Hi, we want our own hydraulic floor jack: the low trolley kind that you roll under a car and pump up by hand. It's for people who do their own tyres and brakes in a small home garage, often damp and unheated. We sell it in the 5,000 lb class, so it's rated at 2,268 kg, and the car may sit up to 10 mm off centre, front to back. It has to fit under a jacking point 155 mm off the floor and raise it to at least 350 mm, with the lifting pad within 3 degrees of level all the way. It must steer easily on a concrete floor. Keep it under 600 mm long and 250 mm wide, and under 14 kg without the pump handle, because one person carries it.

The pump handle is a 20 mm round tube, 500 mm long, that we already stock. It has a 3.5 mm locking peg near one end, and the other end can be formed to suit you. At rated load I want no more than 450 N on it, and no more than 70 strokes for the full lift, loaded or empty. People must be able to pump from anywhere in the half circle behind the jack. It must refuse to lift more than 125% of its rating, as the jack standards ask. It must let a car down gently, and sink by itself when empty.

Plan on 50,000 a year. We're metal stampers and machinists. Our biggest press is 800 t, and assembly is by hand at benches with ordinary tools.

# The design

**What the load does**

2,268 kg is 22.25 kN. A lifting arm carries the saddle in an arc, so its position over the wheels matters as much as the weight. In this layout the saddle stands between 40 and 110 mm behind the front axle, and the rear casters swivel 414 mm behind it. The worst front wheel load, with the car 10 mm forward of centre, is 22.25 × (1 − 30/425) / 2 = 10.3 kN. The worst caster load comes at full height, with the car 10 mm back and the wheels trailing forward: 22.25 × 120/403 / 2 = 3.3 kN.

**Lifting 195 mm from a 155 mm gap**

An upright ram under the saddle needs at least 195 mm of stroke, and it has only 155 mm to stand in. So the ram lies flat and pushes a bell crank. The arm is 206 mm between centres and pivots 128 mm above the floor. The crank is 67 mm long. A ram stroke of 72 mm swings the arm from 18.5° below level to 48.7° above it, and the saddle's teeth go from 138 to 358 mm.

The crank leans 4° forward, which keeps the ram's force nearly even: 68 kN at the bottom, 69 kN at most and 64.5 kN at the top. The hydraulic unit rocks on the rear shaft to follow the crank.

**Keeping the pad level**

A pad fixed to a 206 mm arm would tilt at least 56° over 195 mm of lift. Instead, two links as long as the arm make a parallelogram with the frame and the saddle bracket. The arm and link lines come closest at the bottom, 22 mm apart. A load 10 mm off centre then puts 22.25 × 10/22.4 = 10 kN into the links, 5 kN each. The radial play of all the pins adds up to about 0.85 mm there, or 2.2° of tilt.

**Bore and pressure**

A 38 mm bore has 1,134 mm², so 69 kN takes 61 MPa to hold. With a tenth more for friction, it takes about 67 MPa to lift. Piston seals are sold for 70 MPa. A 36 mm bore would need 74 MPa.

The cylinder is 46 mm outside. At its thread root the hoop stress is about 450 MPa, so it is 42CrMo4; S355 would yield. It screws metal to metal onto the floor of a ductile iron base, which holds all the valves. The reservoir is a tube round the cylinder. Vents in the front cap join the rod's side of the piston to the reservoir, so full lift draws only the rod's volume, 44 ml.

**Pumping from any side**

Swivelling the whole pump would need a rotating joint at 67 MPa. Here the pump barrel stands still: the plunger turns inside it, and a forged collar turns round its outside. It carries a short swinging link, which is the fulcrum of the handle socket.

The plunger is 11 mm with a stroke of 14.8 mm, or 1.41 ml. The cylinder takes 82 ml, so full lift is 58 strokes. The plunger's 6.3 kN acts 28 mm from the fulcrum and the hand about 450 mm from it: 6.3 × 28/450 = 390 N. A larger plunger saves strokes but adds hand force in proportion.

**Refusing, lowering, returning**

A spring holds the overload ball on a 1.5 mm seat with 123 N, so it opens at 70 MPa. The release screw has a needle of 12° half angle in a 3 mm seat, which opens about 2 mm² a turn. The formed end of the handle tube turns it by a flat blade.

Two nested pairs of springs pass under the reservoir and pull the crank's toe back. At the last of the travel they pull 78 N on a 95 mm lever, which gives 116 N on the ram. The arm's weight brings this to an estimated 160 N, against 60 to 110 N of seal drag, also estimated.

**Frame and rear corners**

Two side plates, 80 mm apart inside, are clamped against the shoulders of the front axle, a tie rod and two 20 mm cross shafts. The arm shaft passes about 36 kN to each side, so a 9 mm boss welded inside the plate bears on its full diameter.

Fixed rear wheels would not steer. The valve base fills 75 of the 80 mm between the plates, so the casters stand outside, on welded ledges. A caster turned outward twists its plate with 3.22 kN × 46 mm = 148 Nm. That sets the plate at 5.5 mm of S355. Each caster turns on 16 balls on a 29 mm circle. The wheel trails 11 mm, inside the balls' 14.5 mm radius, so an upright load doesn't tip the bearing.

**How the pieces are made**

- **Stampings:** plates, ledges, arm, bracket, links, forks, socket and cover are pressed, with bend radii of a thickness or more, except 1 mm on the 1.5 mm cover. Blanking a side plate takes roughly 1,180 mm × 5.5 mm × 440 MPa = 2.9 MN, or 290 t. The arm's pin holes are reamed after welding.
- **Pins, shafts and studs:** cold headed, with rolled threads. The highly loaded ones are toughened, and the arm's nose and ram pins and the cross shafts are ground too.
- **Cylinder, ram, barrel, plunger and release screw:** turned, then honed or ground where they seal.
- **Collar and fulcrum link:** drop-forged C45 with 3° of draft, then machined.
- **Valve base:** sand cast with 2 mm of stock on its machined faces; its passages are straight drillings.
- **Wheels:** sintered steel.
- **Carry handle:** moulded polypropylene.
- **Finish:** powder or zinc on most outside steel.

Nuts, washers, snap rings, balls, caged caster balls, the dowel, O-rings, the piston seal set, and the overload valve's adjuster and plug are bought.

**Putting it together**

The hydraulic unit is built first: valves, cylinder, ram, reservoir, cap, then collar, barrel, plunger and socket. It is pinned to the arm, which already carries the saddle. The shafts stand in the far plate, the arm and unit slide on, and the near plate closes the frame. Springs, wheels, nuts and casters follow, then the cover. The carry handle is sprung over the pivot nuts last. Wrenches, hexagon keys, circlip pliers and a bar for the cylinder's slot do most of the work; the four rivets and the dowel need a bench press.

**Against the brief**

- **Rated load, 10 mm off centre:** met by the side plates, by estimate, but not shown for the front axle. Each wheel bends its 12 mm end with 10.3 kN × 12.6 mm = 130 Nm, or about 770 MPa before the nut's preload if the clamped bush takes no share, and toughened 42CrMo4 yields at about 900. The ends must be worked out with preload, the bush's share and the shoulder's notch, and thickened if they fall short. Lifting takes about 67 MPa and the overload valve opens at 70, so a full-load lift has to be tested too. The side plates see most at full height, with the casters turned out and the car 10 mm back. An 82 mm ram stroke would stop the saddle 151 mm behind the axle and put 373 MPa into them, against a yield of 355, so they would probably yield a little beside the ledges. The 72 mm stroke stops it at 110 mm: 373 × 120/161 = 278 MPa in plates of 5.5 mm; thinner ones will see more.
- **Height 155 to 350 mm:** met, 138 to 358 mm.
- **Level within 3°:** met, 2.2° at the bottom, where it is worst.
- **Size:** met, 537 mm long and 219 mm over the swivelling casters.
- **Steering:** both rear wheels swivel freely; rolling effort to be tested.
- **Mass under 14 kg:** missed. I budgeted 12.8 kg, and the pieces add up to about 15.1 kg without oil. The plates are the price of casters outside the frame. The oil adds 0.1 kg, so thinner plates of a stronger steel must take out at least 1.3 kg; their thickness has to be worked out for strength and stiffness. The carry handle was reckoned for 140 N and now sees about 150 N, so it needs a test.
- **Hand force:** met, about 390 N.
- **70 strokes:** met empty, at 58. At rated load the oil's compression adds some: an 82 mm ram stroke would take an estimated 73, and the 72 mm one takes 73 × 72/82 = 64, still to be counted under load.
- **Half circle:** met; the collar has no stop.
- **Your handle tube:** its 20 mm goes into a 20.5 mm socket and its 3.5 mm peg into a 4 mm notch; we still need to ask you how far the peg is from the tube's end.
- **125% overload:** to be tested. It works out at 105% low down and 112% at the top, counting a tenth for friction. The ram ends its stroke at 64.5 kN, which caps it at 70 × 1.134/64.5 = 123% even without friction; an 82 mm stroke would end at 58 kN and let 137% through.
- **Gentle lowering:** missed. At rated load a tenth of a turn passes about 45 ml/s, which lowers the car in 1.8 s, so the user must open it by very little. A flow limiter before the release valve must slow a loaded ram but not an empty one; its setting has to be worked out and tested.
- **Sinking when empty:** to be tested. By the estimates above, the pull exceeds the seal drag by at least 50 N.
- **Damp:** to be tested. The return springs are bare steel, so each pair must be greased before it is hooked on; the assembly order doesn't have that step yet.
- **50,000 a year, 800 t press, bench assembly:** the press is met, at roughly 290 t for a side plate, and so is bench assembly, with the tools above. The yearly volume isn't shown: press, machining and bench times per jack have to be worked out.

The model that follows has neither the flow limiter nor the lighter plates. Both must be in and tested, and the front axle's ends proved, before it is released.

design.py (build123d, millimetres) builds the pieces and their assembly, and ends with product, the parts list, where each made piece names the folder of its shop programs. Its other words: bodies: what moves as one, the first standing still; joins: how the copies of a body hold; joints: a tree, each at 0 in the pose drawn; stops: copies that meet at the end of a range; loops: pins that close a linkage; springs: their two ends; order: each copy with the way it comes from, and how far; show: about six seconds of the product at work; comes_out: pulls right out; carries: the load of its use; yearly: how many are made in a year; spec: the ratings, loads, sizes and flows of such a product; unit: two parts of one bought reducer or screw. Part 1 of 3:

FILE: design.py
from math import acos, asin, atan2, cos, degrees, dist, radians, sin, sqrt, tan

from build123d import *


NEAR, FAR = -1, 1  # the two sides, along y
SIDES = (NEAR, FAR)
PLAY = 0.1  # off each pin that turns
PUNCHED = 0.2  # on each hole that stays as punched
EASY = 0.3  # on each fit with a sintered or bent piece
END_PLAY = 0.4  # behind each snap ring

# Frame; places are (x, z), from the floor under the front axle
PLATE_T, INSIDE = 5.5, 40  # as thick as the casters' twist between ledge and rear shaft asks
OUTSIDE = INSIDE + PLATE_T
PLATE_FRONT, PLATE_REAR, PLATE_BOTTOM, PLATE_NOSE, PLATE_SLOPE = -15, 504, 17, 60, 11
FLANGE_AT, FLANGE_SLOPE, FLANGE_L, FLANGE_FADE, FLANGE_W = (-6, 66), 17, 272, 35, 16
AXLE, TIE, PIVOT, REAR = (0, 32.5), (117, 28), (246, 128), (478, 52)
TAB_AT, TAB_L, TAB_W, TAB_ANGLE = (378, 89), 16, 6, 70
BEND_K = 0.38  # neutral fibre of a bend whose radius is one thickness
AXLE_D, TIE_D, SHAFT_D = 15, 12, 20
BOSS_D, BOSS_T = 33, 9
STUD_D, STUD_SPIGOT, STUD_SHOULDER = 10, 11, 18  # the pin and its shoulder, inside the frame
WHEEL_D, WHEEL_W, WHEEL_RIM, WHEEL_HUB, WHEEL_DISH, BUSH_D, BUSH_L = 2 * AXLE[1], 19, 3, 26, 4, 18, 17
BUSH_BORE = 12.3  # the nut clamps a bush, on which the wheel turns
NUTS = {12: (18, 10.8), 8: (13, 6.8)}  # ISO 4032: across flats, height
WELD_NUT, WELD_COLLAR = (14, 6.5), (10.5, 0.9)  # DIN 929 M8, and the hole and height of its centring collar
WASHERS = {12: (13, 24, 2.5), 8: (8.4, 16, 1.6)}  # ISO 7089: bore, outside, thickness
SPRING_WASHERS = {12: (12.2, 21.1, 2.5), 8: (8.1, 14.8, 2)}  # DIN 127 B
CLIPS = {10: (9.6, 1, 3.3, 1.8), 12: (11.5, 1, 3.3, 1.8), 13: (12.4, 1, 3.4, 2), 19: (18, 1.2, 3.9, 2.5)}  # DIN 471: groove, thickness, lug, width

# Casters
CASTER, CASTER_TURNS = (414, 78), {NEAR: -90, FAR: 0}  # the stem's x and y; the way each trails
LEDGE_T, LEDGE_TOP, LEDGE_FRONT, LEDGE_R, LEDGE_BEND_Y, LEDGE_FOOT = 7, 54, 379, 26, 90, (10, 21)
ROLLER_D, ROLLER_W, TRAIL = 38, 19, 11
FORK_T, FORK_IN, FORK_L, FORK_EAR = 3, 20, 32, 11
RACE_D, RACE_T, TRACK_R, TRACK_DEEP = 36, 3, 14.5, 1.25  # the balls run in a groove of the race and one of the ledge, outside the trail
BALL_D, BALLS, CAGE_W, CAGE_T = 4, 16, 6, 0.8
STEM_D, STEM_HEAD, STEM_SQUARE, STEM_CORNERS = 14, (18, 2.5), 8, 10.6  # the square neck holds the stem against its lock nut
RIVET_D, RIVET_HEAD_T = 8, 2

# Lift arm, links and saddle
LIFT = 10
ARM_L, ARM_T, ARM_W, ARM_EAR = 206, 5, 39, 16
THROAT_X, THROAT_R = 19, 25  # inside the bracket
WEB_TOP, WEB_FRONT, WEB_REAR, WEB_LEAN, ARM_HEEL = 22, -165, 20, 4, 25
CRANK, CRANK_SWING, CRANK_R, CRANK_BOSS_D, CRANK_BOSS_T = 67, 4, 20, 34, 4  # swung forward, so that the ram's force is nearly even
SLEEVE_D, SLEEVE_L = 32, 2 * (INSIDE - BOSS_T) - 1
NOSE_PIN, LOW_PIN = 13, 12
RAM_PIN, SADDLE_PIN = 19, 12
LINK_DROP, LINK_W, LINK_T, LINK_END = (-22, -31), 23, 6, 13  # from the arm's two pivots to the link's
BRACKET_T, BRACKET_W, BRACKET_L, BRACKET_TOP, BRACKET_EAR = 4, 48.6, 38, 48, 13
BLOCK_L, BLOCK_W, BLOCK_H = 36, 40, 20
LINK_Y = BRACKET_W / 2 + 0.3
SEAT_D, SEAT_H, SEAT_T, CUP_R = 54, 21, 2.5, 12
SADDLE_D, SADDLE_H, SADDLE_T, TOOTH_H, TOOTH_W, TEETH, SADDLE_TURN = 48.4, 25, 4, 4, 20, 4, -14
HOOK_R, HOOK_LEAD, HOOK_D, HOOK_NECK, TOE_R = 104, 7, 8, 6.4, 9  # the springs' pin in the crank's toe: from the pivot, degrees behind the crank
ANCHOR, ANCHOR_D, ANCHOR_HEAD = (482, 20.5), 6, (9, 2)  # the springs' studs
OUTER_SPRING, INNER_SPRING = (14, 1.6, 81), (10, 1.25, 116)  # diameter, wire, coils; with the arm's weight they push the ram home with 470 N, and 160 N at the last
SPRING_Y, LOOPS_W = 32.5, 3.2  # a nested pair passes on each side under the reservoir

# Cover and carry handle
COVER_X, COVER_L, COVER_T, COVER_R, COVER_TAB, COVER_DROP, COVER_GAP = 285, 99, 1.5, 1, 18, 15, 3
SKIRT_DROP, APRON_W, SCREW_DROP, SCREW_HOLE = 20, 64, 10, 8.5
HANDLE_IN, HANDLE_OUT, HANDLE_TOP, HANDLE_OPEN, HANDLE_WALL = OUTSIDE + 2.7, OUTSIDE + 14, 70, 50, 3
EYE_D, EYE_BORE, EYE_PROUD, EYE_TOP, HANDLE_STEP, HANDLE_THICK = 29, 21.6, 1, 14, 29, (10, 8, 4)
HANDLE_SWING = (-20, 69.3)  # from the flange to the cover
FINGERS, FINGER_PITCH, FINGER_R, FINGER_DEEP = 4, 20, 11, 4

# Hydraulic unit; u runs forward from the rear shaft, along the ram, and w up from it
BORE, CYLINDER_D, ROD_D, FINE = 38, 46, 28, 1.5  # FINE: the pitch of the cylinder's, the barrel's and the overload valve's threads
FLOOR_U, SEAT_U, DISC_U, DISC_D = 62, 76, (56, 82), 74
CUP_SEAL, PISTON_L, RAM_EYE, RAM_NOSE, STROKE = (28, 7), 29, 153.5, 14, 72  # a longer stroke carries the saddle too far back for the side plates
CAP_FLOOR_U = FLOOR_U + PISTON_L + STROKE
TANK_D, TANK_WALL, TANK_L, TANK_PLAY, FILL_D, FILL_AT = 65, 1.5, 77, 0.25, 8, 45  # under the cover
CAP_SPIGOT, CAP_FLANGE, CAP_NECK, CAP_L, CAP_HEX = 8, 5, 17, 26, 41  # from the end of the reservoir
CAP_FACE, CAP_CHAMFER = 36, 30  # the arm's toe clears the hexagon's corners, however the cap stands
BASE_EYE, BASE_EYE_L, BODY_U, BODY_Y, BODY_BOTTOM, BASE_DRAFT = 34, 60, 27, {NEAR: 36, FAR: 34}, {NEAR: -21, FAR: -28}, 2  # between the side plates
PUMP_U, PAD_W, PAD_D, PORT_D, PORT_FLOOR, NECK_W = 35, 51, 34, 20, 34, 35
PORT_SEAL, PORT_MOUTH, PORT_TAPPED = (21.2, 3), 22, PORT_FLOOR + 1.5 * FINE  # the recess of the barrel's O-ring, its lead-in, and where the thread ends
VALVE_U, VALVE_Y, GALLERY_W, GALLERY_Y, CHECK_PAD, RELIEF_PAD, SPOT_D = 39, 25, -8, -38, 16, 41, 14.5
RELIEF_D, RELIEF_TAPPED, RELIEF_STEP = 14, 26, 7  # the overload chamber is wide down to its step, so that the seat's drill goes in with its chuck
OUTLET_SEAT, INLET_SEAT, RELIEF_SEAT, SUCTION_W = -1, -12, 0, -17.5  # where each valve's chamber ends
RELEASE_AT, RELEASE_SLOPE, RELEASE_BOSS, RELEASE_D, RELEASE_MOUTH, RELEASE_SEAT, RELEASE_FEED = (1, 36), 35, 22, 13, 15, 31, 40
OUTLET_BORE, INLET_BORE, RELIEF_BORE, RELEASE_BORE, NEEDLE_ANGLE = 6, 3.5, 1.5, 3, 12  # the seats; the needle opens 2 mm2 a turn
RELEASE_GLAND, TAKE_UP = 10, 3  # the depth of the O-ring's bore, and how far the screw can follow its needle as the seat beds in and wears
BLADE_L, BLADE_T, RELEASE_OUT = 10, 6, 12
PLUNGER_D, PLUNGER_HEAD, PLUNGER_PIN_W = 11, 18, 97  # 58 strokes to full lift, 390 N on a 500 mm handle at the rated load
JOURNAL_D, BARREL_HEAD, BARREL_HEAD_T, BARREL_HEX, BARREL_TOP, BARREL_END = 30, 35, 2.7, 24, 80, PORT_FLOOR + 0.5  # inside the collar
COLLAR_D, COLLAR_H, POST_W, POST_FRONT, FORGE_DRAFT = 43, 20, 20, -27, 3
FULCRUM, PUMP_SWING = 28, 32
FOOT, FOOT_R, FOOT_W = (-26, 79), 8, 11  # the fulcrum link's lower pin, its eye and its tongue, in a fork of the collar
HORN = (-8, 15.5)  # the link's top front corner, from the fulcrum
SOCKET_T, SOCKET_IN, SOCKET_R, SOCKET_AXIS, SOCKET_RAKE = 4, 20.5, 8.25, 8.5, 2  # takes the usual 20 mm handle tube
SOCKET_EAR, SOCKET_HOOD, SOCKET_CURL, SOCKET_END, SOCKET_LOW, CURL_ANGLE, SLIT_END = -43, -22, 13, 40, -15.5, 55, -2
NOTCH_X, NOTCH_W, NOTCH_Y, NOTCH_FLOOR, DENT_L, DENT_DEPTH = 31, 4, -7, 14.5, 27, 1.4


def polar(origin, length, angle):
    return origin[0] + length * cos(radians(angle)), origin[1] + length * sin(radians(angle))


def plus(a, b):
    return a[0] + b[0], a[1] + b[1]


def up(z):
    return Pos(0, 0, z)


def lift_at(reach):
    """The arm's angle when the ram's eye is so far from the rear shaft."""
    span = dist(PIVOT, REAR)
    return degrees(acos((CRANK**2 + span**2 - reach**2) / (2 * CRANK * span)) + atan2(PIVOT[1] - REAR[1], REAR[0] - PIVOT[0])) - 90 - CRANK_SWING


def ball_on(shoulder, chamber, seat, ball):
    """The height of a ball that lies on the edge of a drilled seat, under a chamber that ends at shoulder."""
    return shoulder - (chamber - seat) / 2 * POINT + sqrt(ball**2 - seat**2) / 2


def lean_at(swing):
    """How far the fulcrum link leans back when the socket is raised by swing."""
    return degrees(asin((-FULCRUM * cos(radians(swing)) - FOOT[0]) / FULCRUM_LINK_L))


def stack(d):
    """The height of washer, spring washer and nut."""
    return WASHERS[d][2] + SPRING_WASHERS[d][2] + NUTS[d][1]


POINT = tan(radians(31))  # a drill's point, over its radius
PEAK = polar(FLANGE_AT, FLANGE_L, FLANGE_SLOPE)
COVER_AT = (COVER_X, PEAK[1] - (COVER_X - PEAK[0]) * tan(radians(PLATE_SLOPE)))
SCREW = polar(polar(COVER_AT, COVER_L / 2, -PLATE_SLOPE), SCREW_DROP, -PLATE_SLOPE - 90)
STUD = plus(PIVOT, LINK_DROP)
NOSE = polar(PIVOT, ARM_L, 180 - LIFT)
LOW = plus(NOSE, LINK_DROP)
RAM_END = polar(PIVOT, CRANK, 270 - CRANK_SWING - LIFT)
HOOK = polar(PIVOT, HOOK_R, 270 - CRANK_SWING - LIFT + HOOK_LEAD)
TILT = degrees(atan2(RAM_END[1] - REAR[1], REAR[0] - RAM_END[0]))
EXTENDED = dist(RAM_END, REAR) - FLOOR_U - RAM_EYE
LOWEST, HIGHEST = lift_at(FLOOR_U + RAM_EYE) - LIFT, lift_at(FLOOR_U + RAM_EYE + STROKE) - LIFT
ARM_NOSE = polar((0, 0), ARM_L, 180 + WEB_LEAN)
ARM_CRANK, ARM_HOOK = (polar((0, 0), r, 270 - CRANK_SWING + WEB_LEAN + lead) for r, lead in ((CRANK, 0), (HOOK_R, HOOK_LEAD)))
SPRING_L = dist(HOOK, ANCHOR)
BALL_Z = LEDGE_TOP - LEDGE_T + TRACK_DEEP - BALL_D / 2
FORK_TOP = BALL_Z - BALL_D / 2 + TRACK_DEEP - RACE_T
TANK_END_U = SEAT_U + TANK_L
FULCRUM_LINK_L = dist(FOOT, (-FULCRUM, PLUNGER_PIN_W))
PUMP_STROKE = FULCRUM * sin(radians(PUMP_SWING)) + FOOT[1] + FULCRUM_LINK_L * cos(radians(lean_at(PUMP_SWING))) - PLUNGER_PIN_W
OUTLET_BALL, INLET_BALL = ball_on(OUTLET_SEAT, 9, OUTLET_BORE, 8), ball_on(INLET_SEAT, OUTLET_BORE, INLET_BORE, 5)
RELIEF_BALL, GALLERY_BALL = ball_on(RELIEF_SEAT, 9, RELIEF_BORE, 2.5), ball_on(-10, 5, 3.8, 4.5)
RELIEF_SPRING_L, ADJUSTER_L = 15, 10  # as set: 123 N, or 700 bar
RELIEF_CAP_L = 10  # a DIN 906 plug over the adjuster, with thread sealant; it holds only the reservoir's oil
RELEASE = Pos(RELEASE_AT[0], 0, RELEASE_AT[1]) * Rot(0, 90 - RELEASE_SLOPE, 0)  # z points out of the release boss
GALLERY = Pos(-VALVE_U, GALLERY_Y, GALLERY_W) * Rot(90, 0, 0)
FEED_W = RELEASE_AT[1] - RELEASE_FEED * sin(radians(RELEASE_SLOPE))


def turned(outline):
    """A round piece from its outline of (radius, z)."""
    with BuildPart() as piece:
        with BuildSketch(Plane.XZ):
            Polygon(*outline, align=None)
        revolve(axis=Axis.Z)
    return piece.part


def ring(bore, outside, thickness):
    return turned([(bore / 2, 0), (outside / 2, 0), (outside / 2, thickness), (bore / 2, thickness)])


def with_flats(outline, section, low, high):
    """A round piece that is cut down to a square or a hexagon between two heights."""
    with BuildPart() as piece:
        add(turned(outline))
        with BuildSketch(Plane.XY.offset(low)):
            Circle(max(r for r, _ in outline))
            add(section, mode=Mode.SUBTRACT)
        extrude(amount=high - low, mode=Mode.SUBTRACT)
    return piece.part


def both_ways(half):
    """The outline of a shaft that is alike at both ends, from the half above z = 0."""
    return [(r, -z) for r, z in reversed(half)] + half


def corners(sketch, *places):
    return [sketch.vertices().sort_by_distance((*p, 0))[0] for p in places]


def eye_plate(outline, *eyes):
    """The hull of a few points and of round eyes (centre, radius), with true arcs."""
    rims = [(p, 0) for p in outline] + list(eyes)
    middle = [sum(p[i] for p, _ in rims) / len(rims) for i in (0, 1)]
    rims.sort(key=lambda e: atan2(e[0][1] - middle[1], e[0][0] - middle[0]))
    points = []
    for (a, ra), (b, rb) in zip(rims, rims[1:] + rims[:1]):
        out = degrees(atan2(b[1] - a[1], b[0] - a[0]) - acos((ra - rb) / dist(a, b)))
        points += [polar(a, ra, out)] * bool(ra) + [polar(b, rb, out)]
    with BuildSketch() as plate:
        Polygon(*points, align=None)
        for centre, radius in eyes:
            with Locations(centre):
                Circle(radius)
    return plate.sketch


# Frame
PLATE_HOLES = [(AXLE, 12 + PUNCHED), (TIE, 8.4), (STUD, STUD_SPIGOT + PUNCHED), (PIVOT, 12.5), (REAR, 12.5), (SCREW, SCREW_HOLE)]


def plate_face():
    rear_top = (PLATE_REAR, PEAK[1] - (PLATE_REAR - PEAK[0]) * tan(radians(PLATE_SLOPE)))
    toe, heel, nose = (PLATE_FRONT, PLATE_BOTTOM), (PLATE_REAR, PLATE_BOTTOM), (PLATE_FRONT, PLATE_NOSE)
    with BuildSketch() as face:
        Polygon(toe, heel, rear_top, PEAK, FLANGE_AT, nose, align=None)
        fillet(corners(face, heel, rear_top), 22)
        fillet(corners(face, toe, nose), 10)
    return face.sketch


def tab_face(root=0):
    """The lanced tab in the flat, from root outward."""
    with BuildSketch() as face:
        with Locations((root, 0)):
            Rectangle(TAB_L - TAB_W / 2 - root, TAB_W, align=(Align.MIN, Align.CENTER))
        with Locations((TAB_L - TAB_W / 2, 0)):
            Circle(TAB_W / 2)
    return face.sketch


def flange_face():
    """The flat of the flange, beyond its bend."""
    with BuildSketch() as face:
        with BuildLine():
            ThreePointArc((FLANGE_FADE, 0), (FLANGE_L / 2, FLANGE_W), (FLANGE_L - FLANGE_FADE, 0))
            Line((FLANGE_FADE, 0), (FLANGE_L - FLANGE_FADE, 0))
        make_face()
    return face.sketch


def make_side_plate_near():
    """The inner face lies on y = 0. The flange grows out of the top edge and fades into it again."""
    t = PLATE_T
    with BuildPart() as flange:  # about its bend's axis, x
        with BuildSketch(Plane.YZ):
            Circle(2 * t)
            Circle(t, mode=Mode.SUBTRACT)
            Rectangle(2 * t, 2 * t, align=Align.MIN, mode=Mode.INTERSECT)
        extrude(amount=FLANGE_L)
        for x, way in ((0, 1), (FLANGE_L, -1)):
            blade = Face(Wire.make_polygon([(x, y * t, z * t) for y, z in ((0.5, 0), (3, 0), (3, 3), (-1, 3), (-1, 0.5), (0.5, 0.5))]))
            add(Solid.extrude_linear_with_rotation(blade, (x, 0, 0), (way * FLANGE_FADE, 0, 0), way * 90), mode=Mode.SUBTRACT)
        with BuildSketch(Plane.XY.offset(t)):
            add(mirror(flange_face(), Plane.XZ, mode=Mode.PRIVATE))
        extrude(amount=t, dir=(0, 0, 1))
    root = radians(TAB_ANGLE) * t * (1 + BEND_K)
    with BuildPart() as tab:  # about its bend's axis, z
        with BuildSketch(Plane.YZ), Locations((-1.5 * t, 0)):
            Rectangle(t, TAB_W)
        revolve(axis=Axis.Z, revolution_arc=TAB_ANGLE)
        with BuildSketch(Plane(Rot(0, 0, TAB_ANGLE) * Pos(-root, -t, 0) * Rot(90, 0, 0))):
            add(tab_face(root))
        extrude(amount=t)
    with BuildPart() as plate:
        with BuildSketch(Plane.XZ):
            add(plate_face())
            for centre, d in PLATE_HOLES:
                with Locations(centre):
                    Circle(d / 2, mode=Mode.SUBTRACT)
            with Locations(TAB_AT):
                add(tab_face(), mode=Mode.SUBTRACT)
        extrude(amount=t)
        add(Pos(FLANGE_AT[0], -2 * t, FLANGE_AT[1]) * Rot(0, -FLANGE_SLOPE, 0) * flange.part)
        add(Pos(TAB_AT[0], t, TAB_AT[1]) * tab.part)
    return plate.part


def make_side_plate_far():
    return mirror(make_side_plate_near(), Plane.XZ)


def ledge_top():
    x, y, bend = CASTER[0], CASTER[1] - OUTSIDE, LEDGE_FRONT + 2 * LEDGE_T
    with BuildSketch() as face:
        with BuildLine():
            Polyline((bend, LEDGE_BEND_Y - OUTSIDE), (bend, 0), (x + LEDGE_R, 0), (x + LEDGE_R, y))
            outer = JernArc((x + LEDGE_R, y), (0, 1), LEDGE_R, 90)
            TangentArc(outer @ 1, (bend, LEDGE_BEND_Y - OUTSIDE), tangent=outer % 1)
        make_face()
    return face.sketch


def stem_hole():
    with BuildSketch() as face:
        RectangleRounded(STEM_SQUARE + EASY, STEM_SQUARE + EASY, 1)
    return face.sketch


def make_ledge_far():
    """The edge that is welded lies on y = 0."""
    t, bend, width = LEDGE_T, LEDGE_FRONT + 2 * LEDGE_T, LEDGE_BEND_Y - OUTSIDE
    with BuildPart() as ledge:
        with BuildSketch(Plane.XY.offset(LEDGE_TOP - t)):
            add(ledge_top())
            with Locations((CASTER[0], CASTER[1] - OUTSIDE)):
                add(stem_hole(), mode=Mode.SUBTRACT)
        extrude(amount=t)
        with Locations((CASTER[0], CASTER[1] - OUTSIDE, BALL_Z)):
            Torus(TRACK_R, BALL_D / 2, mode=Mode.SUBTRACT)
        with BuildSketch(Plane.YZ.offset(LEDGE_FRONT)):
            add(ledge_leg())
        extrude(amount=t)
        with BuildSketch(Plane.XZ), Locations((bend, LEDGE_TOP - 2 * t)):
            Circle(2 * t)
            Circle(t, mode=Mode.SUBTRACT)
            Rectangle(2 * t, 2 * t, align=(Align.MAX, Align.MIN), mode=Mode.INTERSECT)
        extrude(amount=-width)
    return ledge.part


def ledge_leg():
    (foot, bottom), top, width = LEDGE_FOOT, LEDGE_TOP - 2 * LEDGE_T, LEDGE_BEND_Y - OUTSIDE
    with BuildSketch() as face:
        Polygon((0, bottom), (foot, bottom), (foot + 4, top - LEDGE_T), (width, top - LEDGE_T), (width, top), (0, top), align=None)
        fillet(corners(face, (foot + 4, top - LEDGE_T)), LEDGE_T)
    return face.sketch


def make_ledge_near():
    return mirror(make_ledge_far(), Plane.XZ)


def make_shaft_boss():
    return ring(SHAFT_D + PUNCHED, BOSS_D, BOSS_T)


def grooved_end(d, z):
    """A pin's end: a DIN 471 groove from z, and what stands beyond it."""
    (groove, t, _, _), r = CLIPS[d], (d - PLAY) / 2
    end = z + 2 * t + 1
    return [(r, z), (groove / 2, z), (groove / 2, z + t + 0.1), (r, z + t + 0.1), (r, end - 0.4), (r - 0.4, end), (0, end)]


def threaded_end(d, z):
    return [(d / 2, z - d / 8), (d * 3 / 8, z), (0, z)]


STUD_GROOVE = INSIDE - LINK_Y + END_PLAY
STUD_SEAT = INSIDE - LINK_Y - LINK_T - 0.2
STUD_OUTLINE = [(0, -PLATE_T), (STUD_SPIGOT / 2 - 0.4, -PLATE_T), (STUD_SPIGOT / 2, 0.4 - PLATE_T), (STUD_SPIGOT / 2, 0), (STUD_SHOULDER / 2, 0),
                (STUD_SHOULDER / 2, STUD_SEAT), ((STUD_D - PLAY) / 2, STUD_SEAT), *grooved_end(STUD_D, STUD_GROOVE)]
AXLE_TIP, SHAFT_TIP, TIE_TIP = OUTSIDE + BUSH_L + stack(12) + 2, OUTSIDE + stack(12) + 2, OUTSIDE + stack(8) + 1.5
AXLE_OUTLINE = both_ways([(AXLE_D / 2, INSIDE), (6, INSIDE), *threaded_end(12, AXLE_TIP)])
SHAFT_OUTLINE = both_ways([((SHAFT_D - PLAY) / 2, INSIDE), (6, INSIDE), *threaded_end(12, SHAFT_TIP)])
TIE_OUTLINE = both_ways([(TIE_D / 2, INSIDE), (4, INSIDE), *threaded_end(8, TIE_TIP)])


def make_link_stud():
    return turned(STUD_OUTLINE)


def make_front_axle():
    return turned(AXLE_OUTLINE)


def make_cross_shaft():
    return turned(SHAFT_OUTLINE)

def make_tie_rod():
    return turned(TIE_OUTLINE)


def make_wheel_bush():
    return ring(BUSH_BORE, BUSH_D - EASY, BUSH_L)


def wheel(d, width, bore, hub, dish, hub_end):
    """Dished on both sides; the hub ends at hub_end."""
    r, rim, lean = d / 2, d / 2 - WHEEL_RIM, dish * tan(radians(10))
    return [(bore / 2, 0), (hub / 2, 0), (hub / 2 + lean, dish), (rim - lean, dish), (rim, 0), (r, 0), (r, width), (rim, width), (rim - lean, width - dish),
            (hub / 2 + lean, width - dish), (hub / 2, hub_end), (bore / 2, hub_end)]

WHEEL_OUTLINE = wheel(WHEEL_D, WHEEL_W, BUSH_D, WHEEL_HUB, WHEEL_DISH, BUSH_L - 0.6)
ROLLER_OUTLINE = wheel(ROLLER_D, ROLLER_W, RIVET_D + EASY, 2 * RIVET_D, 2, ROLLER_W)


def make_front_wheel():
    return turned(WHEEL_OUTLINE)


# Casters
def make_caster_wheel():
    return turned(ROLLER_OUTLINE)


def fork_leg():
    top = FORK_TOP - 2 * FORK_T
    with BuildSketch() as face:
        add(eye_plate([(-FORK_L / 2, top), (FORK_L / 2, top)], ((TRAIL, ROLLER_D / 2), FORK_EAR)))
    return face.sketch


def channel(width, top, t):
    """The back of a channel and its two bends, with an inner radius of t."""
    with BuildSketch() as section:
        with Locations((0, top)):
            RectangleRounded(width, 6 * t, 2 * t, align=(Align.CENTER, Align.MAX))
        with Locations((0, top - t)):
            RectangleRounded(width - 2 * t, 4 * t, t, align=(Align.CENTER, Align.MAX), mode=Mode.SUBTRACT)
        with Locations((0, top)):
            Rectangle(width, 2 * t, align=(Align.CENTER, Align.MAX), mode=Mode.INTERSECT)
    return section.sketch


def folded(cheek, holes, width, top, t, front, rear):
    """A channel: two cheeks with their holes, under a back that runs from front to rear."""
    with BuildPart() as piece:
        with BuildSketch(Plane.XZ.offset(width / 2 - t), Plane.XZ.offset(-width / 2)):
            add(cheek)
        extrude(amount=t)
        with BuildSketch(Plane.YZ.offset(front)):
            add(channel(width, top, t))
        extrude(amount=rear - front)
        with BuildSketch(Plane.XZ):
            for centre, d in holes:
                with Locations(centre):
                    Circle(d / 2)
        extrude(amount=width, both=True, mode=Mode.SUBTRACT)
    return piece.part


FORK_HOLES, FORK_BORE = [((TRAIL, ROLLER_D / 2), RIVET_D + EASY)], STEM_HEAD[0] + 1  # the stem's head lies in the fork's back


def make_caster_fork():
    with BuildPart() as fork:
        add(folded(fork_leg(), FORK_HOLES, FORK_IN + 2 * FORK_T, FORK_TOP, FORK_T, -FORK_L / 2, FORK_L / 2))
        with Locations((0, 0, FORK_TOP)):
            Hole(FORK_BORE / 2, 2 * FORK_T)
    return fork.part


def make_caster_race():
    with BuildPart() as race:
        add(ring(STEM_D + PUNCHED, RACE_D, RACE_T))
        with Locations((0, 0, BALL_Z - FORK_TOP)):
            Torus(TRACK_R, BALL_D / 2, mode=Mode.SUBTRACT)
    return race.part


def make_ball_cage():
    with BuildPart() as cage:
        add(up(-CAGE_T / 2) * ring(2 * TRACK_R - CAGE_W, 2 * TRACK_R + CAGE_W, CAGE_T))
        with PolarLocations(TRACK_R, BALLS):
            Sphere(BALL_D / 2)
    return cage.part


STEM_UNDER, STEM_NECK = FORK_TOP - EASY, (LEDGE_TOP - LEDGE_T, LEDGE_TOP - 1)
STEM_TIP = LEDGE_TOP + stack(8) + 3.5
STEM_OUTLINE = [(0, STEM_UNDER - STEM_HEAD[1]), (STEM_HEAD[0] / 2 - 1, STEM_UNDER - STEM_HEAD[1]), (STEM_HEAD[0] / 2, STEM_UNDER - 1), (STEM_HEAD[0] / 2, STEM_UNDER), (STEM_D / 2, STEM_UNDER),
                (STEM_D / 2, STEM_NECK[0]), (STEM_CORNERS / 2, STEM_NECK[0]), (STEM_CORNERS / 2, STEM_NECK[1]), (4, STEM_NECK[1]), *threaded_end(8, STEM_TIP)]


def make_caster_stem():
    return with_flats(STEM_OUTLINE, Rectangle(STEM_SQUARE, STEM_SQUARE), *STEM_NECK)


def rivet(grip, head):
    """As set, with a flat head at each end."""
    end = grip / 2 + RIVET_HEAD_T
    return both_ways([(RIVET_D / 2, grip / 2), (head / 2, grip / 2), (head / 2, end - 0.5), (head / 2 - 0.5, end), (0, end)])


CASTER_RIVET, PLUNGER_RIVET, FULCRUM_RIVET = rivet(FORK_IN + 2 * FORK_T, 12), rivet(SOCKET_IN + 2 * SOCKET_T, 13), rivet(SOCKET_IN + 2 * SOCKET_T, 11)


def make_caster_rivet():
    return turned(CASTER_RIVET)


# Lift arm, links and saddle
ARM_HOLES = [(ARM_NOSE, NOSE_PIN), (ARM_CRANK, RAM_PIN), ((0, 0), SLEEVE_D + PLAY), (ARM_HOOK, HOOK_D)]


def arm_cheek():
    top, ear_top = WEB_TOP - 2 * ARM_T, ARM_NOSE[1] + ARM_EAR
    throat = (ARM_NOSE[0] + THROAT_X, ear_top)
    with BuildSketch() as face:
        add(eye_plate([(ARM_HEEL, ear_top)], (ARM_NOSE, ARM_EAR), (ARM_CRANK, CRANK_R)))
        add(eye_plate([], (ARM_CRANK, CRANK_R), (ARM_HOOK, TOE_R)))
        Polygon(throat, (ARM_HEEL, ear_top), (WEB_REAR, top), (WEB_FRONT, top), align=None)
        fillet(corners(face, throat), THROAT_R)
    return face.sketch


def make_lift_arm():
    """About its pivot, with the web along x."""
    return folded(arm_cheek(), ARM_HOLES, ARM_W, WEB_TOP, ARM_T, WEB_FRONT, WEB_REAR)


def make_crank_boss():
    return ring(RAM_PIN, CRANK_BOSS_D, CRANK_BOSS_T)


def make_arm_sleeve():
    return ring(SHAFT_D, SLEEVE_D, SLEEVE_L)


HOOK_GROOVE, HOOK_END = (SPRING_Y - LOOPS_W / 2, SPRING_Y + LOOPS_W / 2), INSIDE - 1  # no loop slips off between the pin's end and the side plate
HOOK_OUTLINE = both_ways([((HOOK_D - PLAY) / 2, HOOK_GROOVE[0]), *[(HOOK_NECK / 2, y) for y in HOOK_GROOVE], ((HOOK_D - PLAY) / 2, HOOK_GROOVE[1]), ((HOOK_D - PLAY) / 2, HOOK_END), (0, HOOK_END)])
ANCHOR_L = INSIDE - HOOK_GROOVE[0]
ANCHOR_OUTLINE = [(0, 0), (ANCHOR_D / 2, 0), (ANCHOR_D / 2, ANCHOR_L), (ANCHOR_HEAD[0] / 2, ANCHOR_L), (ANCHOR_HEAD[0] / 2, ANCHOR_L + ANCHOR_HEAD[1]), (0, ANCHOR_L + ANCHOR_HEAD[1])]


def make_spring_pin():
    return turned(HOOK_OUTLINE)


def make_spring_stud():
    return turned(ANCHOR_OUTLINE)


LINK_HOLES = [((0, 0), STUD_D + PUNCHED), ((-ARM_L, 0), LOW_PIN + PUNCHED)]


def link_face():
    corner = -ARM_L - LINK_END / 2
    with BuildSketch() as face:
        with BuildLine():
            Line((0, LINK_W / 2), (corner, LINK_W / 2))
            ThreePointArc((corner, LINK_W / 2), (-ARM_L - LINK_END, 0), (corner, -LINK_W / 2))
            Line((corner, -LINK_W / 2), (0, -LINK_W / 2))
            ThreePointArc((0, -LINK_W / 2), (LINK_W / 2, 0), (0, LINK_W / 2))
        make_face()
    return face.sketch


def make_link():
    with BuildPart() as link:
        with BuildSketch():
            add(link_face())
            for centre, d in LINK_HOLES:
                with Locations(centre):
                    Circle(d / 2, mode=Mode.SUBTRACT)
        extrude(amount=LINK_T)
    return link.part


BRACKET_HOLES = [((0, 0), NOSE_PIN + PUNCHED), (LINK_DROP, LOW_PIN + PUNCHED)]
PIN_HOLE = SADDLE_PIN + PUNCHED


def bracket_cheek():
    half, top = BRACKET_L / 2, BRACKET_TOP - 2 * BRACKET_T
    with BuildSketch() as face:
        add(eye_plate([(-half, 0), (half, 0), (half, -12)], (LINK_DROP, BRACKET_EAR)))
        Rectangle(BRACKET_L, top, align=(Align.CENTER, Align.MIN))
    return face.sketch


def make_saddle_bracket():
    """About the nose pin."""
    with BuildPart() as bracket:
        add(folded(bracket_cheek(), BRACKET_HOLES, BRACKET_W, BRACKET_TOP, BRACKET_T, -BRACKET_L / 2, BRACKET_L / 2))
        with Locations((0, 0, BRACKET_TOP)):
            Hole(PIN_HOLE / 2, BRACKET_T)
    return bracket.part


def make_saddle_block():
    """Fills the bracket's back and carries the saddle's load to the cheeks."""
    with BuildPart() as block:
        with BuildSketch(Plane.YZ):
            RectangleRounded(BLOCK_W, BLOCK_H, BRACKET_T)
        extrude(amount=BLOCK_L / 2, both=True)
        Hole(PIN_HOLE / 2)
    return block.part


def cup(d, height, t):
    with BuildPart() as piece:
        Cylinder(d / 2, height, align=(Align.CENTER, Align.CENTER, Align.MIN))
        fillet(piece.edges().sort_by(Axis.Z)[0], CUP_R)
        offset(amount=-t, openings=piece.faces().sort_by(Axis.Z)[-1])
        Hole(PIN_HOLE / 2)
    return piece.part


def make_saddle_seat():
    return cup(SEAT_D, SEAT_H, SEAT_T)


def make_saddle():
    with BuildPart() as saddle:
        add(cup(SADDLE_D, SADDLE_H, SADDLE_T))
        with BuildSketch(Plane.XY.offset(SADDLE_H - TOOTH_H)):
            Circle(SADDLE_D)
            for k in range(TEETH // 2):
                Rectangle(2 * SADDLE_D, TOOTH_W, rotation=k * 360 / TEETH, mode=Mode.SUBTRACT)
        extrude(amount=TOOTH_H, mode=Mode.SUBTRACT)
    return saddle.part


SADDLE_GRIP = SADDLE_T + SEAT_T + BRACKET_T + BLOCK_H + 2 * END_PLAY
SADDLE_PIN_OUTLINE = [(0, -3), (7.5, -3), (8, -2.5), (8, 0), ((SADDLE_PIN - PLAY) / 2, 0), *grooved_end(SADDLE_PIN, SADDLE_GRIP)]
NOSE_CLIP_Y, LOW_CLIP_Y, RAM_CLIP_Y = BRACKET_W / 2 + END_PLAY, LINK_Y + LINK_T + END_PLAY, ARM_W / 2 + CRANK_BOSS_T + END_PLAY
NOSE_PIN_OUTLINE, LOW_PIN_OUTLINE, RAM_PIN_OUTLINE = (both_ways(grooved_end(d, y)) for d, y in ((NOSE_PIN, NOSE_CLIP_Y), (LOW_PIN, LOW_CLIP_Y), (RAM_PIN, RAM_CLIP_Y)))


def make_saddle_pin():
    return turned(SADDLE_PIN_OUTLINE)


def make_nose_pin():
    return turned(NOSE_PIN_OUTLINE)


def make_link_pin():
    return turned(LOW_PIN_OUTLINE)


def make_ram_pin():
    return turned(RAM_PIN_OUTLINE)


def coil(d, wire, length):
    return ring(d - 2 * wire, d, length)


def make_return_spring():
    return coil(*OUTER_SPRING[:2], SPRING_L)


def make_inner_spring():
    return coil(*INNER_SPRING[:2], SPRING_L)


# Cover and carry handle
COVER_TAB_Y, SKIRT_Y = OUTSIDE + COVER_R, INSIDE - EASY - COVER_T  # the inner faces of tabs and skirts


def cover_flaps():
    """Each flap: the middle of its root, the way it faces, its width and its drop."""
    tabs = [((x, side * (COVER_TAB_Y - COVER_R)), side * 90, COVER_TAB, COVER_DROP) for x in (COVER_TAB / 2, COVER_L - COVER_TAB / 2) for side in SIDES]
    skirts = [((COVER_L / 2, side * (SKIRT_Y - COVER_R)), side * 90, COVER_L - 2 * (COVER_TAB + COVER_GAP), SKIRT_DROP) for side in SIDES]
    return skirts + tabs + [((0, 0), 180, APRON_W, COVER_DROP)]


def cover_top():
    with BuildSketch() as face:
        Rectangle(COVER_L, 2 * (COVER_TAB_Y - COVER_R), align=(Align.MIN, Align.CENTER))
        root = SKIRT_Y - COVER_R
        with Locations((COVER_L / 2, 0)):
            with GridLocations(0, 2 * (root + COVER_TAB / 2), 1, 2):
                Rectangle(COVER_L - 2 * COVER_TAB, COVER_TAB, mode=Mode.SUBTRACT)
            with GridLocations(COVER_L - 2 * COVER_TAB - COVER_GAP, 2 * root, 2, 2):
                Circle(COVER_GAP / 2, mode=Mode.SUBTRACT)
    return face.sketch


def flap_face(width, drop):
    with BuildSketch() as face:
        Rectangle(width, drop - COVER_R, align=(Align.CENTER, Align.MAX))
        fillet(face.vertices().group_by(Axis.Y)[0], 3)
    return face.sketch


def make_cover():
    """Its underside lies on z = 0."""
    with BuildPart() as cover:
        extrude(cover_top(), COVER_T)
        for root, facing, width, drop in cover_flaps():
            bend = Pos(*root, -COVER_R) * Rot(0, 0, facing)
            with BuildSketch(Plane(bend * Rot(90, 0, 0))):
                Circle(COVER_R + COVER_T)
                Circle(COVER_R, mode=Mode.SUBTRACT)
                Rectangle(drop, drop, align=Align.MIN, mode=Mode.INTERSECT)
            extrude(amount=width / 2, both=True)
            with BuildSketch(Plane(bend * Plane.YZ.offset(COVER_R).location)):
                add(flap_face(width, drop))
            extrude(amount=COVER_T)
        with Locations(Pos(COVER_L / 2, 0, -SCREW_DROP) * Rot(90, 0, 0)):
            Hole(WELD_COLLAR[0] / 2)
    return cover.part


def handle_bow():
    with BuildSketch() as face:
        with Locations((0, HANDLE_TOP)):
            RectangleRounded(2 * HANDLE_OUT, 2 * HANDLE_TOP, 20, align=(Align.CENTER, Align.MAX))
        with Locations((0, EYE_TOP)):
            Rectangle(2 * (HANDLE_OUT + EYE_PROUD), 2 * EYE_D, align=(Align.CENTER, Align.MAX))
        with Locations((0, HANDLE_OPEN)):
            RectangleRounded(2 * HANDLE_IN, 2 * HANDLE_TOP, 6, align=(Align.CENTER, Align.MAX), mode=Mode.SUBTRACT)
        with Locations((0, HANDLE_OPEN + FINGER_DEEP - FINGER_R)), GridLocations(FINGER_PITCH, 0, FINGERS, 1):
            Circle(FINGER_R, mode=Mode.SUBTRACT)
        fillet([v for v in face.vertices() if abs(v.Y - HANDLE_OPEN) < 0.01 and abs(v.X) < HANDLE_IN - 6.5], 1.5)
    return face.sketch


def handle_side(wall=0):
    low, middle, top = (x - wall for x in HANDLE_THICK)
    half = [(low, 0), (low, HANDLE_STEP - 1), (middle, HANDLE_STEP), (top, HANDLE_TOP + 1)]
    return half + [(-x, z) for x, z in reversed(half)]


def handle_solid():
    with BuildPart() as handle:
        with BuildSketch(Plane.YZ):
            add(handle_bow())
        extrude(amount=EYE_D / 2 + 1, both=True, taper=1)
        with BuildSketch(Plane.XZ):
            Polygon(*handle_side(), align=None)
            Circle(EYE_D / 2)
        extrude(amount=2 * HANDLE_OUT, both=True, mode=Mode.INTERSECT)
    return handle.part


def handle_pocket():
    # Cores the bow out from behind
    low, front = EYE_BORE / 2 + HANDLE_WALL, handle_side(HANDLE_WALL)[4:]
    with BuildPart() as pocket:
        with BuildSketch(Plane((EYE_D / 2, 0, 0), x_dir=(0, -1, 0), z_dir=(-1, 0, 0))):
            with Locations((0, HANDLE_TOP - HANDLE_WALL)):
                RectangleRounded(2 * (HANDLE_OUT - HANDLE_WALL), 2 * HANDLE_TOP, 20 - HANDLE_WALL, align=(Align.CENTER, Align.MAX))
            with Locations((0, HANDLE_OPEN + HANDLE_WALL - 0.5)):
                RectangleRounded(2 * (HANDLE_IN + HANDLE_WALL), 2 * HANDLE_TOP, 8, align=(Align.CENTER, Align.MAX), mode=Mode.SUBTRACT)
            with Locations((0, HANDLE_OPEN + FINGER_DEEP - FINGER_R)), GridLocations(FINGER_PITCH, 0, FINGERS, 1):
                Circle(FINGER_R + HANDLE_WALL - 0.5, mode=Mode.SUBTRACT)
            with Locations((0, low)):
                Rectangle(3 * HANDLE_OUT, HANDLE_TOP, align=(Align.CENTER, Align.MIN), mode=Mode.INTERSECT)
        extrude(amount=EYE_D / 2 + HANDLE_THICK[0], taper=1)
        with BuildSketch(Plane.XZ):
            Polygon(*front, (EYE_D, 0), (EYE_D, HANDLE_TOP + 1), align=None)
        extrude(amount=2 * HANDLE_OUT, both=True, mode=Mode.INTERSECT)
    return pocket.part


def handle_slide():
    """The far eye's bore and the groove up the far leg."""
    with BuildPart() as slide:
        with BuildSketch(Plane.XZ.offset(-HANDLE_IN + 1)):
            Circle(EYE_BORE / 2)
        extrude(amount=HANDLE_IN - HANDLE_OUT - EYE_PROUD - 2, taper=-0.5)
        with BuildSketch(Plane.XZ.offset(-HANDLE_OUT + 1)) as groove:
            with Locations((0, EYE_TOP + 0.5)):
                Rectangle(3, HANDLE_OPEN + 2 - EYE_TOP, align=(Align.CENTER, Align.MIN))
            fillet(groove.vertices().group_by(Axis.Y)[-1], 1.4)
        extrude(amount=-EYE_PROUD - 2)
    return slide.part


def make_carry_handle():
    with BuildPart() as handle:
        add(handle_solid())
        add([handle_pocket(), handle_slide(), mirror(handle_slide(), Plane.XZ, mode=Mode.PRIVATE)], mode=Mode.SUBTRACT)
    return handle.part


# Hydraulic unit. The base is built with x = -u and z = w; the round pieces along their own z.
STOCK = 2  # on the base's machined faces
TANK_GROOVE = (1.6, 4.3, 1.6)  # from, to, deep: for an O-ring of 2
THREAD_RELIEF = 3.5
SUCTION, RETURN, OVERFLOW = (-SEAT_U, 14, -24), (-SEAT_U, 3, 27), (-SEAT_U, -VALVE_Y, 10)  # the three mouths in the reservoir
RETURN_END, PUMP_MOUTH, BODY_CORNER = -19, (-PUMP_U, -3.3, PORT_FLOOR), (22, -18)
CROSSING_Y = -16  # the pump's passage meets the gallery near its mouth, where a tool reaches the burr


def base_casting():
    """Parted on y = 0."""
    (rear, front), r = DISC_U, DISC_D / 2
    with BuildPart() as casting:
        for side, top in ((NEAR, RELIEF_PAD), (FAR, CHECK_PAD + STOCK + 1)):  # the valve body
            with BuildSketch(Plane.XZ):
                with Locations((-BODY_U, BODY_BOTTOM[side])):
                    RectangleRounded(rear + 8 - BODY_U, top - BODY_BOTTOM[side], 3, align=(Align.MAX, Align.MIN))
            extrude(amount=-side * BODY_Y[side], taper=BASE_DRAFT)
        with BuildSketch(Plane.YZ):  # room for the far return spring
            Polygon((BODY_CORNER[0], BODY_BOTTOM[FAR]), (BODY_Y[FAR], BODY_BOTTOM[FAR]), (BODY_Y[FAR], BODY_CORNER[1]), align=None)
        extrude(amount=-front, mode=Mode.SUBTRACT)
        with BuildSketch(Plane.XZ):
            Polygon((-front - 2 * STOCK, 0), (-front - 2 * STOCK, r), (-rear - 1, r), (-rear + 2, r - 6), (-rear + 4, 0), align=None)
        revolve(axis=Axis.X)
        with BuildSketch():  # draft on the front face
            Polygon((-front - STOCK, -r), (-front - STOCK - 1, 0), (-front - STOCK, r), (0, r), (0, -r), align=None)
        extrude(amount=DISC_D, both=True, mode=Mode.INTERSECT)
        with BuildSketch(Plane.XZ):  # the neck
            Polygon((0, -12), (0, 20), (-PUMP_U, NECK_W), (-rear - 4, NECK_W), (-rear - 4, -20), (-BODY_U, -20), align=None)
        extrude(amount=13, both=True, taper=BASE_DRAFT)
        with BuildSketch(Plane.XZ):  # ribs to the eye
            Polygon((0, -6), (0, 6), (-PUMP_U, 6), (-PUMP_U, -6), align=None)
        extrude(amount=BASE_EYE_L / 2 - 2, both=True, taper=BASE_DRAFT)
        with BuildSketch(Plane.XZ):
            Circle(BASE_EYE / 2)
        extrude(amount=BASE_EYE_L / 2, both=True, taper=BASE_DRAFT)
        add(Pos(-PUMP_U, 0, 0) * turned([(0, 0), (PAD_D / 2, 0), (PAD_D / 2, PAD_W + STOCK - 0.5), (0, PAD_W + STOCK)]))
        add(RELEASE * turned([(0, -RELEASE_SEAT), (RELEASE_BOSS / 2, -RELEASE_SEAT), (RELEASE_BOSS / 2, -0.5), (0, 0.5)]))
        add(GALLERY * turned([(0, -12), (8, -12), (7, 0), (0, 0)]))
    return casting.part

def base_drillings():
    """Each: where it starts, where its full diameter ends, its diameter, and the thread that is tapped in it (size, pitch, depth)."""
    check, relief = (-VALVE_U, VALVE_Y), (-VALVE_U, -VALVE_Y)
    release, gallery = (lambda s: tuple((RELEASE * Pos(0, 0, -s)).position)), (lambda s: tuple((GALLERY * Pos(0, 0, -s)).position))
    return [((0, -BASE_EYE_L / 2, 0), (0, BASE_EYE_L / 2 + 1, 0), SHAFT_D, None),  # the eye
            ((*check, CHECK_PAD), (*check, OUTLET_SEAT), 9, (10, 1, 9)),  # outlet valve, over the inlet valve
            ((*check, OUTLET_SEAT), (*check, INLET_SEAT), OUTLET_BORE, None),
            ((*check, INLET_SEAT), (*check, SUCTION_W - 1), INLET_BORE, None),
            ((*relief, RELIEF_PAD), (*relief, RELIEF_STEP), RELIEF_D - FINE, (RELIEF_D, FINE, RELIEF_TAPPED)),  # overload valve
            ((*relief, RELIEF_STEP), (*relief, RELIEF_SEAT), 9, None),
            (release(0), release(RELEASE_GLAND), RELEASE_D, None),  # release valve
            (release(RELEASE_GLAND), release(RELEASE_SEAT), 9, (10, 1, 10)),
            (release(RELEASE_SEAT), release(RELEASE_FEED + 1), RELEASE_BORE, None),
            (gallery(0), gallery(10), 5, (6, 1, 8.5)),  # the gallery, shut by a ball and a screw
            (gallery(10), (-VALVE_U, VALVE_Y - 1, GALLERY_W), 3.8, None),
            ((*relief, RELIEF_SEAT), (*relief, GALLERY_W), RELIEF_BORE, None),
            (PUMP_MOUTH, (-VALVE_U, CROSSING_Y, GALLERY_W), 4, None),  # from under the plunger to the gallery
            (SUCTION, (*check, SUCTION_W), 4, None),  # the reservoir's bottom to the inlet valve
            ((-FLOOR_U, 16, 3), (-VALVE_U, VALVE_Y - 3, 3), 4, None),  # outlet valve to cylinder
            ((-FLOOR_U, 0, FEED_W), (release(RELEASE_FEED)[0], 0, FEED_W), 4, None),  # cylinder to release valve
            (RETURN, (RETURN_END, *RETURN[1:]), 4.5, None),  # release valve to reservoir, 7 behind the seat
            (OVERFLOW, (*relief, OVERFLOW[2]), 4, None)]  # overload valve to reservoir


def drill(start, end, d):
    depth = dist(start, end)
    return Plane(start, z_dir=Vector(start) - Vector(end)) * turned([(0, 1), (d / 2, 1), (d / 2, -depth), (0, -depth - d / 2 * POINT)])


def make_valve_base():
    r, tank, (low, high, deep) = CYLINDER_D / 2, TANK_D / 2 + TANK_PLAY, TANK_GROOVE
    bores = [(0, FLOOR_U), (r + 0.2, FLOOR_U), (r + 0.2, FLOOR_U + THREAD_RELIEF), (r, FLOOR_U + THREAD_RELIEF), (r, SEAT_U), (tank, SEAT_U), (tank, SEAT_U + low),
             (TANK_D / 2 + deep, SEAT_U + low), (TANK_D / 2 + deep, SEAT_U + high), (tank, SEAT_U + high), (tank, DISC_U[1] - 0.5), (tank + 0.5, DISC_U[1]), (DISC_D, DISC_U[1]), (DISC_D, 2 * SEAT_U), (0, 2 * SEAT_U)]
    up = (Align.CENTER, Align.CENTER, Align.MIN)
    with BuildPart() as base:
        add(base_casting())
        add(Rot(0, -90, 0) * turned(bores), mode=Mode.SUBTRACT)
        with Locations((-PUMP_U, 0, PAD_W)):
            Cylinder(PAD_D, 2 * STOCK, align=up, mode=Mode.SUBTRACT)
            CounterBoreHole((PORT_D - FINE) / 2, PORT_D / 2, PAD_W - PORT_TAPPED, PAD_W - PORT_FLOOR)
            Hole(PORT_SEAL[0] / 2, PORT_SEAL[1])
            Cone(PORT_MOUTH / 2 - tan(radians(30)), PORT_MOUTH / 2, 1, align=(Align.CENTER, Align.CENTER, Align.MAX), mode=Mode.SUBTRACT)
        with Locations((-VALVE_U, VALVE_Y, CHECK_PAD)):  # the recess that confines the plug's ring
            Cylinder(SPOT_D / 2, 2 * STOCK, align=up, mode=Mode.SUBTRACT)
        with Locations(RELEASE):  # lead-in for the O-ring
            CounterSinkHole(RELEASE_D / 2, RELEASE_MOUTH / 2, 2, 90)
        for start, end, d, tap in base_drillings():
            add(drill(start, end, d), mode=Mode.SUBTRACT)
            if tap:
                with Locations(Plane(start, z_dir=Vector(start) - Vector(end))):
                    Cylinder(tap[0] / 2, tap[2], align=(Align.CENTER, Align.CENTER, Align.MAX), mode=Mode.SUBTRACT)
    return base.part


CYLINDER_L, CYLINDER_THREAD = CAP_FLOOR_U - 1.5 - FLOOR_U, 17
CYLINDER_SEAL, LEAD_IN, DRIVE_SLOT = (42, 1.15), (1, 4), (6, 2.5)  # the recess for an O-ring of 1.5, the cup's lead-in, and the slot that a bar tightens it by


def make_cylinder():
    """Its end seats on the base's floor, metal to metal; nothing breaks the bore where the cup runs."""
    r, bore, (seal, deep) = CYLINDER_D / 2, BORE / 2, CYLINDER_SEAL
    with BuildPart() as cylinder:
        add(turned([(bore, deep), (seal / 2, deep), (seal / 2, 0), (r - 0.8, 0), (r, 0.8), (r, CYLINDER_L - 1), (r - 1, CYLINDER_L), (bore + LEAD_IN[0], CYLINDER_L), (bore, CYLINDER_L - LEAD_IN[1])]))
        with Locations((0, 0, CYLINDER_L)):
            Box(2 * CYLINDER_D, DRIVE_SLOT[0], 2 * DRIVE_SLOT[1], mode=Mode.SUBTRACT)
    return cylinder.part


CUP_BACK, BACKING_T, SCARF = 3 + CUP_SEAL[1] + 1, 2, (0.1, 60)  # SCARF: the backing rings' overlapping cut
CUP_SEAT = CUP_BACK + BACKING_T
RAM_OUTLINE = [(0, 0), (CUP_SEAL[0] / 2, 0), (CUP_SEAL[0] / 2 + 1, 1), (CUP_SEAL[0] / 2 + 1, 3), (CUP_SEAL[0] / 2, 3), (CUP_SEAL[0] / 2, CUP_SEAT), ((BORE - PLAY) / 2, CUP_SEAT),
               ((BORE - PLAY) / 2, PISTON_L), ((ROD_D - PLAY) / 2, PISTON_L), ((ROD_D - PLAY) / 2, RAM_EYE + RAM_NOSE - 2), (ROD_D / 2 - 1, RAM_EYE + RAM_NOSE), (0, RAM_EYE + RAM_NOSE)]


def make_ram():
    with BuildPart() as ram:
        add(turned(RAM_OUTLINE))
        with Locations(Pos(0, 0, RAM_EYE) * Rot(90, 0, 0)):
            Hole(RAM_PIN / 2)
    return ram.part


TANK_LEAD = (0.6, 1.8)  # outside for the base's O-ring, inside for the cap's


def make_reservoir():
    r, inner, (deep, long) = TANK_D / 2, TANK_D / 2 - TANK_WALL, TANK_LEAD
    with BuildPart() as tank:
        add(turned([(inner, 0), (r - deep, 0), (r, long), (r, TANK_L), (inner + deep, TANK_L), (inner, TANK_L - long)]))
        with Locations(Pos(TANK_D / 2, 0, FILL_AT) * Rot(0, 90, 0)):
            Hole(FILL_D / 2, TANK_D / 4)
    return tank.part


FILL_OUTLINE = [(0, -6), (3, -6), (FILL_D / 2 + 0.8, -3), (FILL_D / 2 + 0.8, -2), (FILL_D / 2 + 0.2, -2), (FILL_D / 2 + 0.2, 0), (7, 0), (7, 1.5), (6, 2.5), (0, 2.5)]


def make_fill_plug():
    return turned(FILL_OUTLINE)


CAP_FLOOR = CAP_FLOOR_U - TANK_END_U
VENT_R, VENT_D, VENTS, CAP_RECESS = 26, 3, 3, 25.5  # make the rod's side of the piston part of the reservoir, however the cap stands
CAP_GROOVE, ROD_GROOVE = (-5.8, -2.5, 2), (CAP_L - 6, CAP_L - 3.3, 1.75)  # from, to, deep: for O-rings of 2.5 and 2


def cap_nose():
    """The cap's forged front: a cone and a chamfered hexagon."""
    with BuildPart() as nose:
        add(turned([(0, CAP_FLANGE), (TANK_D / 2, CAP_FLANGE), (CAP_HEX * 0.65, CAP_NECK), (0, CAP_NECK)]))
        with BuildSketch(Plane.XY.offset(CAP_NECK)) as hexagon:
            RegularPolygon(CAP_HEX / 2, 6, major_radius=False)
            fillet(hexagon.vertices(), 3)
        extrude(amount=CAP_L - CAP_NECK, taper=5)
        add(turned([(CAP_FACE / 2, CAP_L), polar((CAP_FACE / 2, CAP_L), CAP_L - CAP_NECK, -CAP_CHAMFER), (TANK_D / 2, CAP_L)]), mode=Mode.SUBTRACT)
    return nose.part


def make_ram_cap():
    """Its flange meets the reservoir's end on z = 0."""
    r, spigot, rod, tank = CYLINDER_D / 2, TANK_D / 2 - TANK_WALL - TANK_PLAY, ROD_D / 2, TANK_D / 2 - TANK_WALL
    (low, high, deep), (first, last, sunk) = CAP_GROOVE, ROD_GROOVE
    with BuildPart() as cap:
        add(cap_nose())
        add(turned([(0, -CAP_SPIGOT), (spigot - 0.5, -CAP_SPIGOT), (spigot, 1 - CAP_SPIGOT), (spigot, low), (tank - deep, low), (tank - deep, high), (spigot, high), (spigot, 0), (TANK_D / 2, 0), (TANK_D / 2, CAP_FLANGE), (0, CAP_FLANGE)]))
        add(turned([(0, -CAP_SPIGOT), (r, -CAP_SPIGOT), (r, CAP_FLOOR - THREAD_RELIEF), (CAP_RECESS, CAP_FLOOR - THREAD_RELIEF), (CAP_RECESS, CAP_FLOOR), (rod + 1, CAP_FLOOR),
                    (rod, CAP_FLOOR + 1), (rod, first), (rod + sunk - PLAY / 2, first), (rod + sunk - PLAY / 2, last), (rod, last), (rod, CAP_L), (0, CAP_L)]), mode=Mode.SUBTRACT)
        with PolarLocations(VENT_R, VENTS):
            add(drill((0, 0, -CAP_SPIGOT), (0, 0, CAP_FLOOR - 2), VENT_D), mode=Mode.SUBTRACT)
    return cap.part


COLLAR_TOP = PAD_W + COLLAR_H
BARREL_NECK, BARREL_THREAD = PORT_D / 2 - 1, (PORT_FLOOR + 5, PAD_W - PORT_SEAL[1])
BARREL_HEAD_W, BARREL_HEX_W, BARREL_CORNER = COLLAR_TOP + EASY, COLLAR_TOP + EASY + BARREL_HEAD_T, BARREL_HEX * 0.57
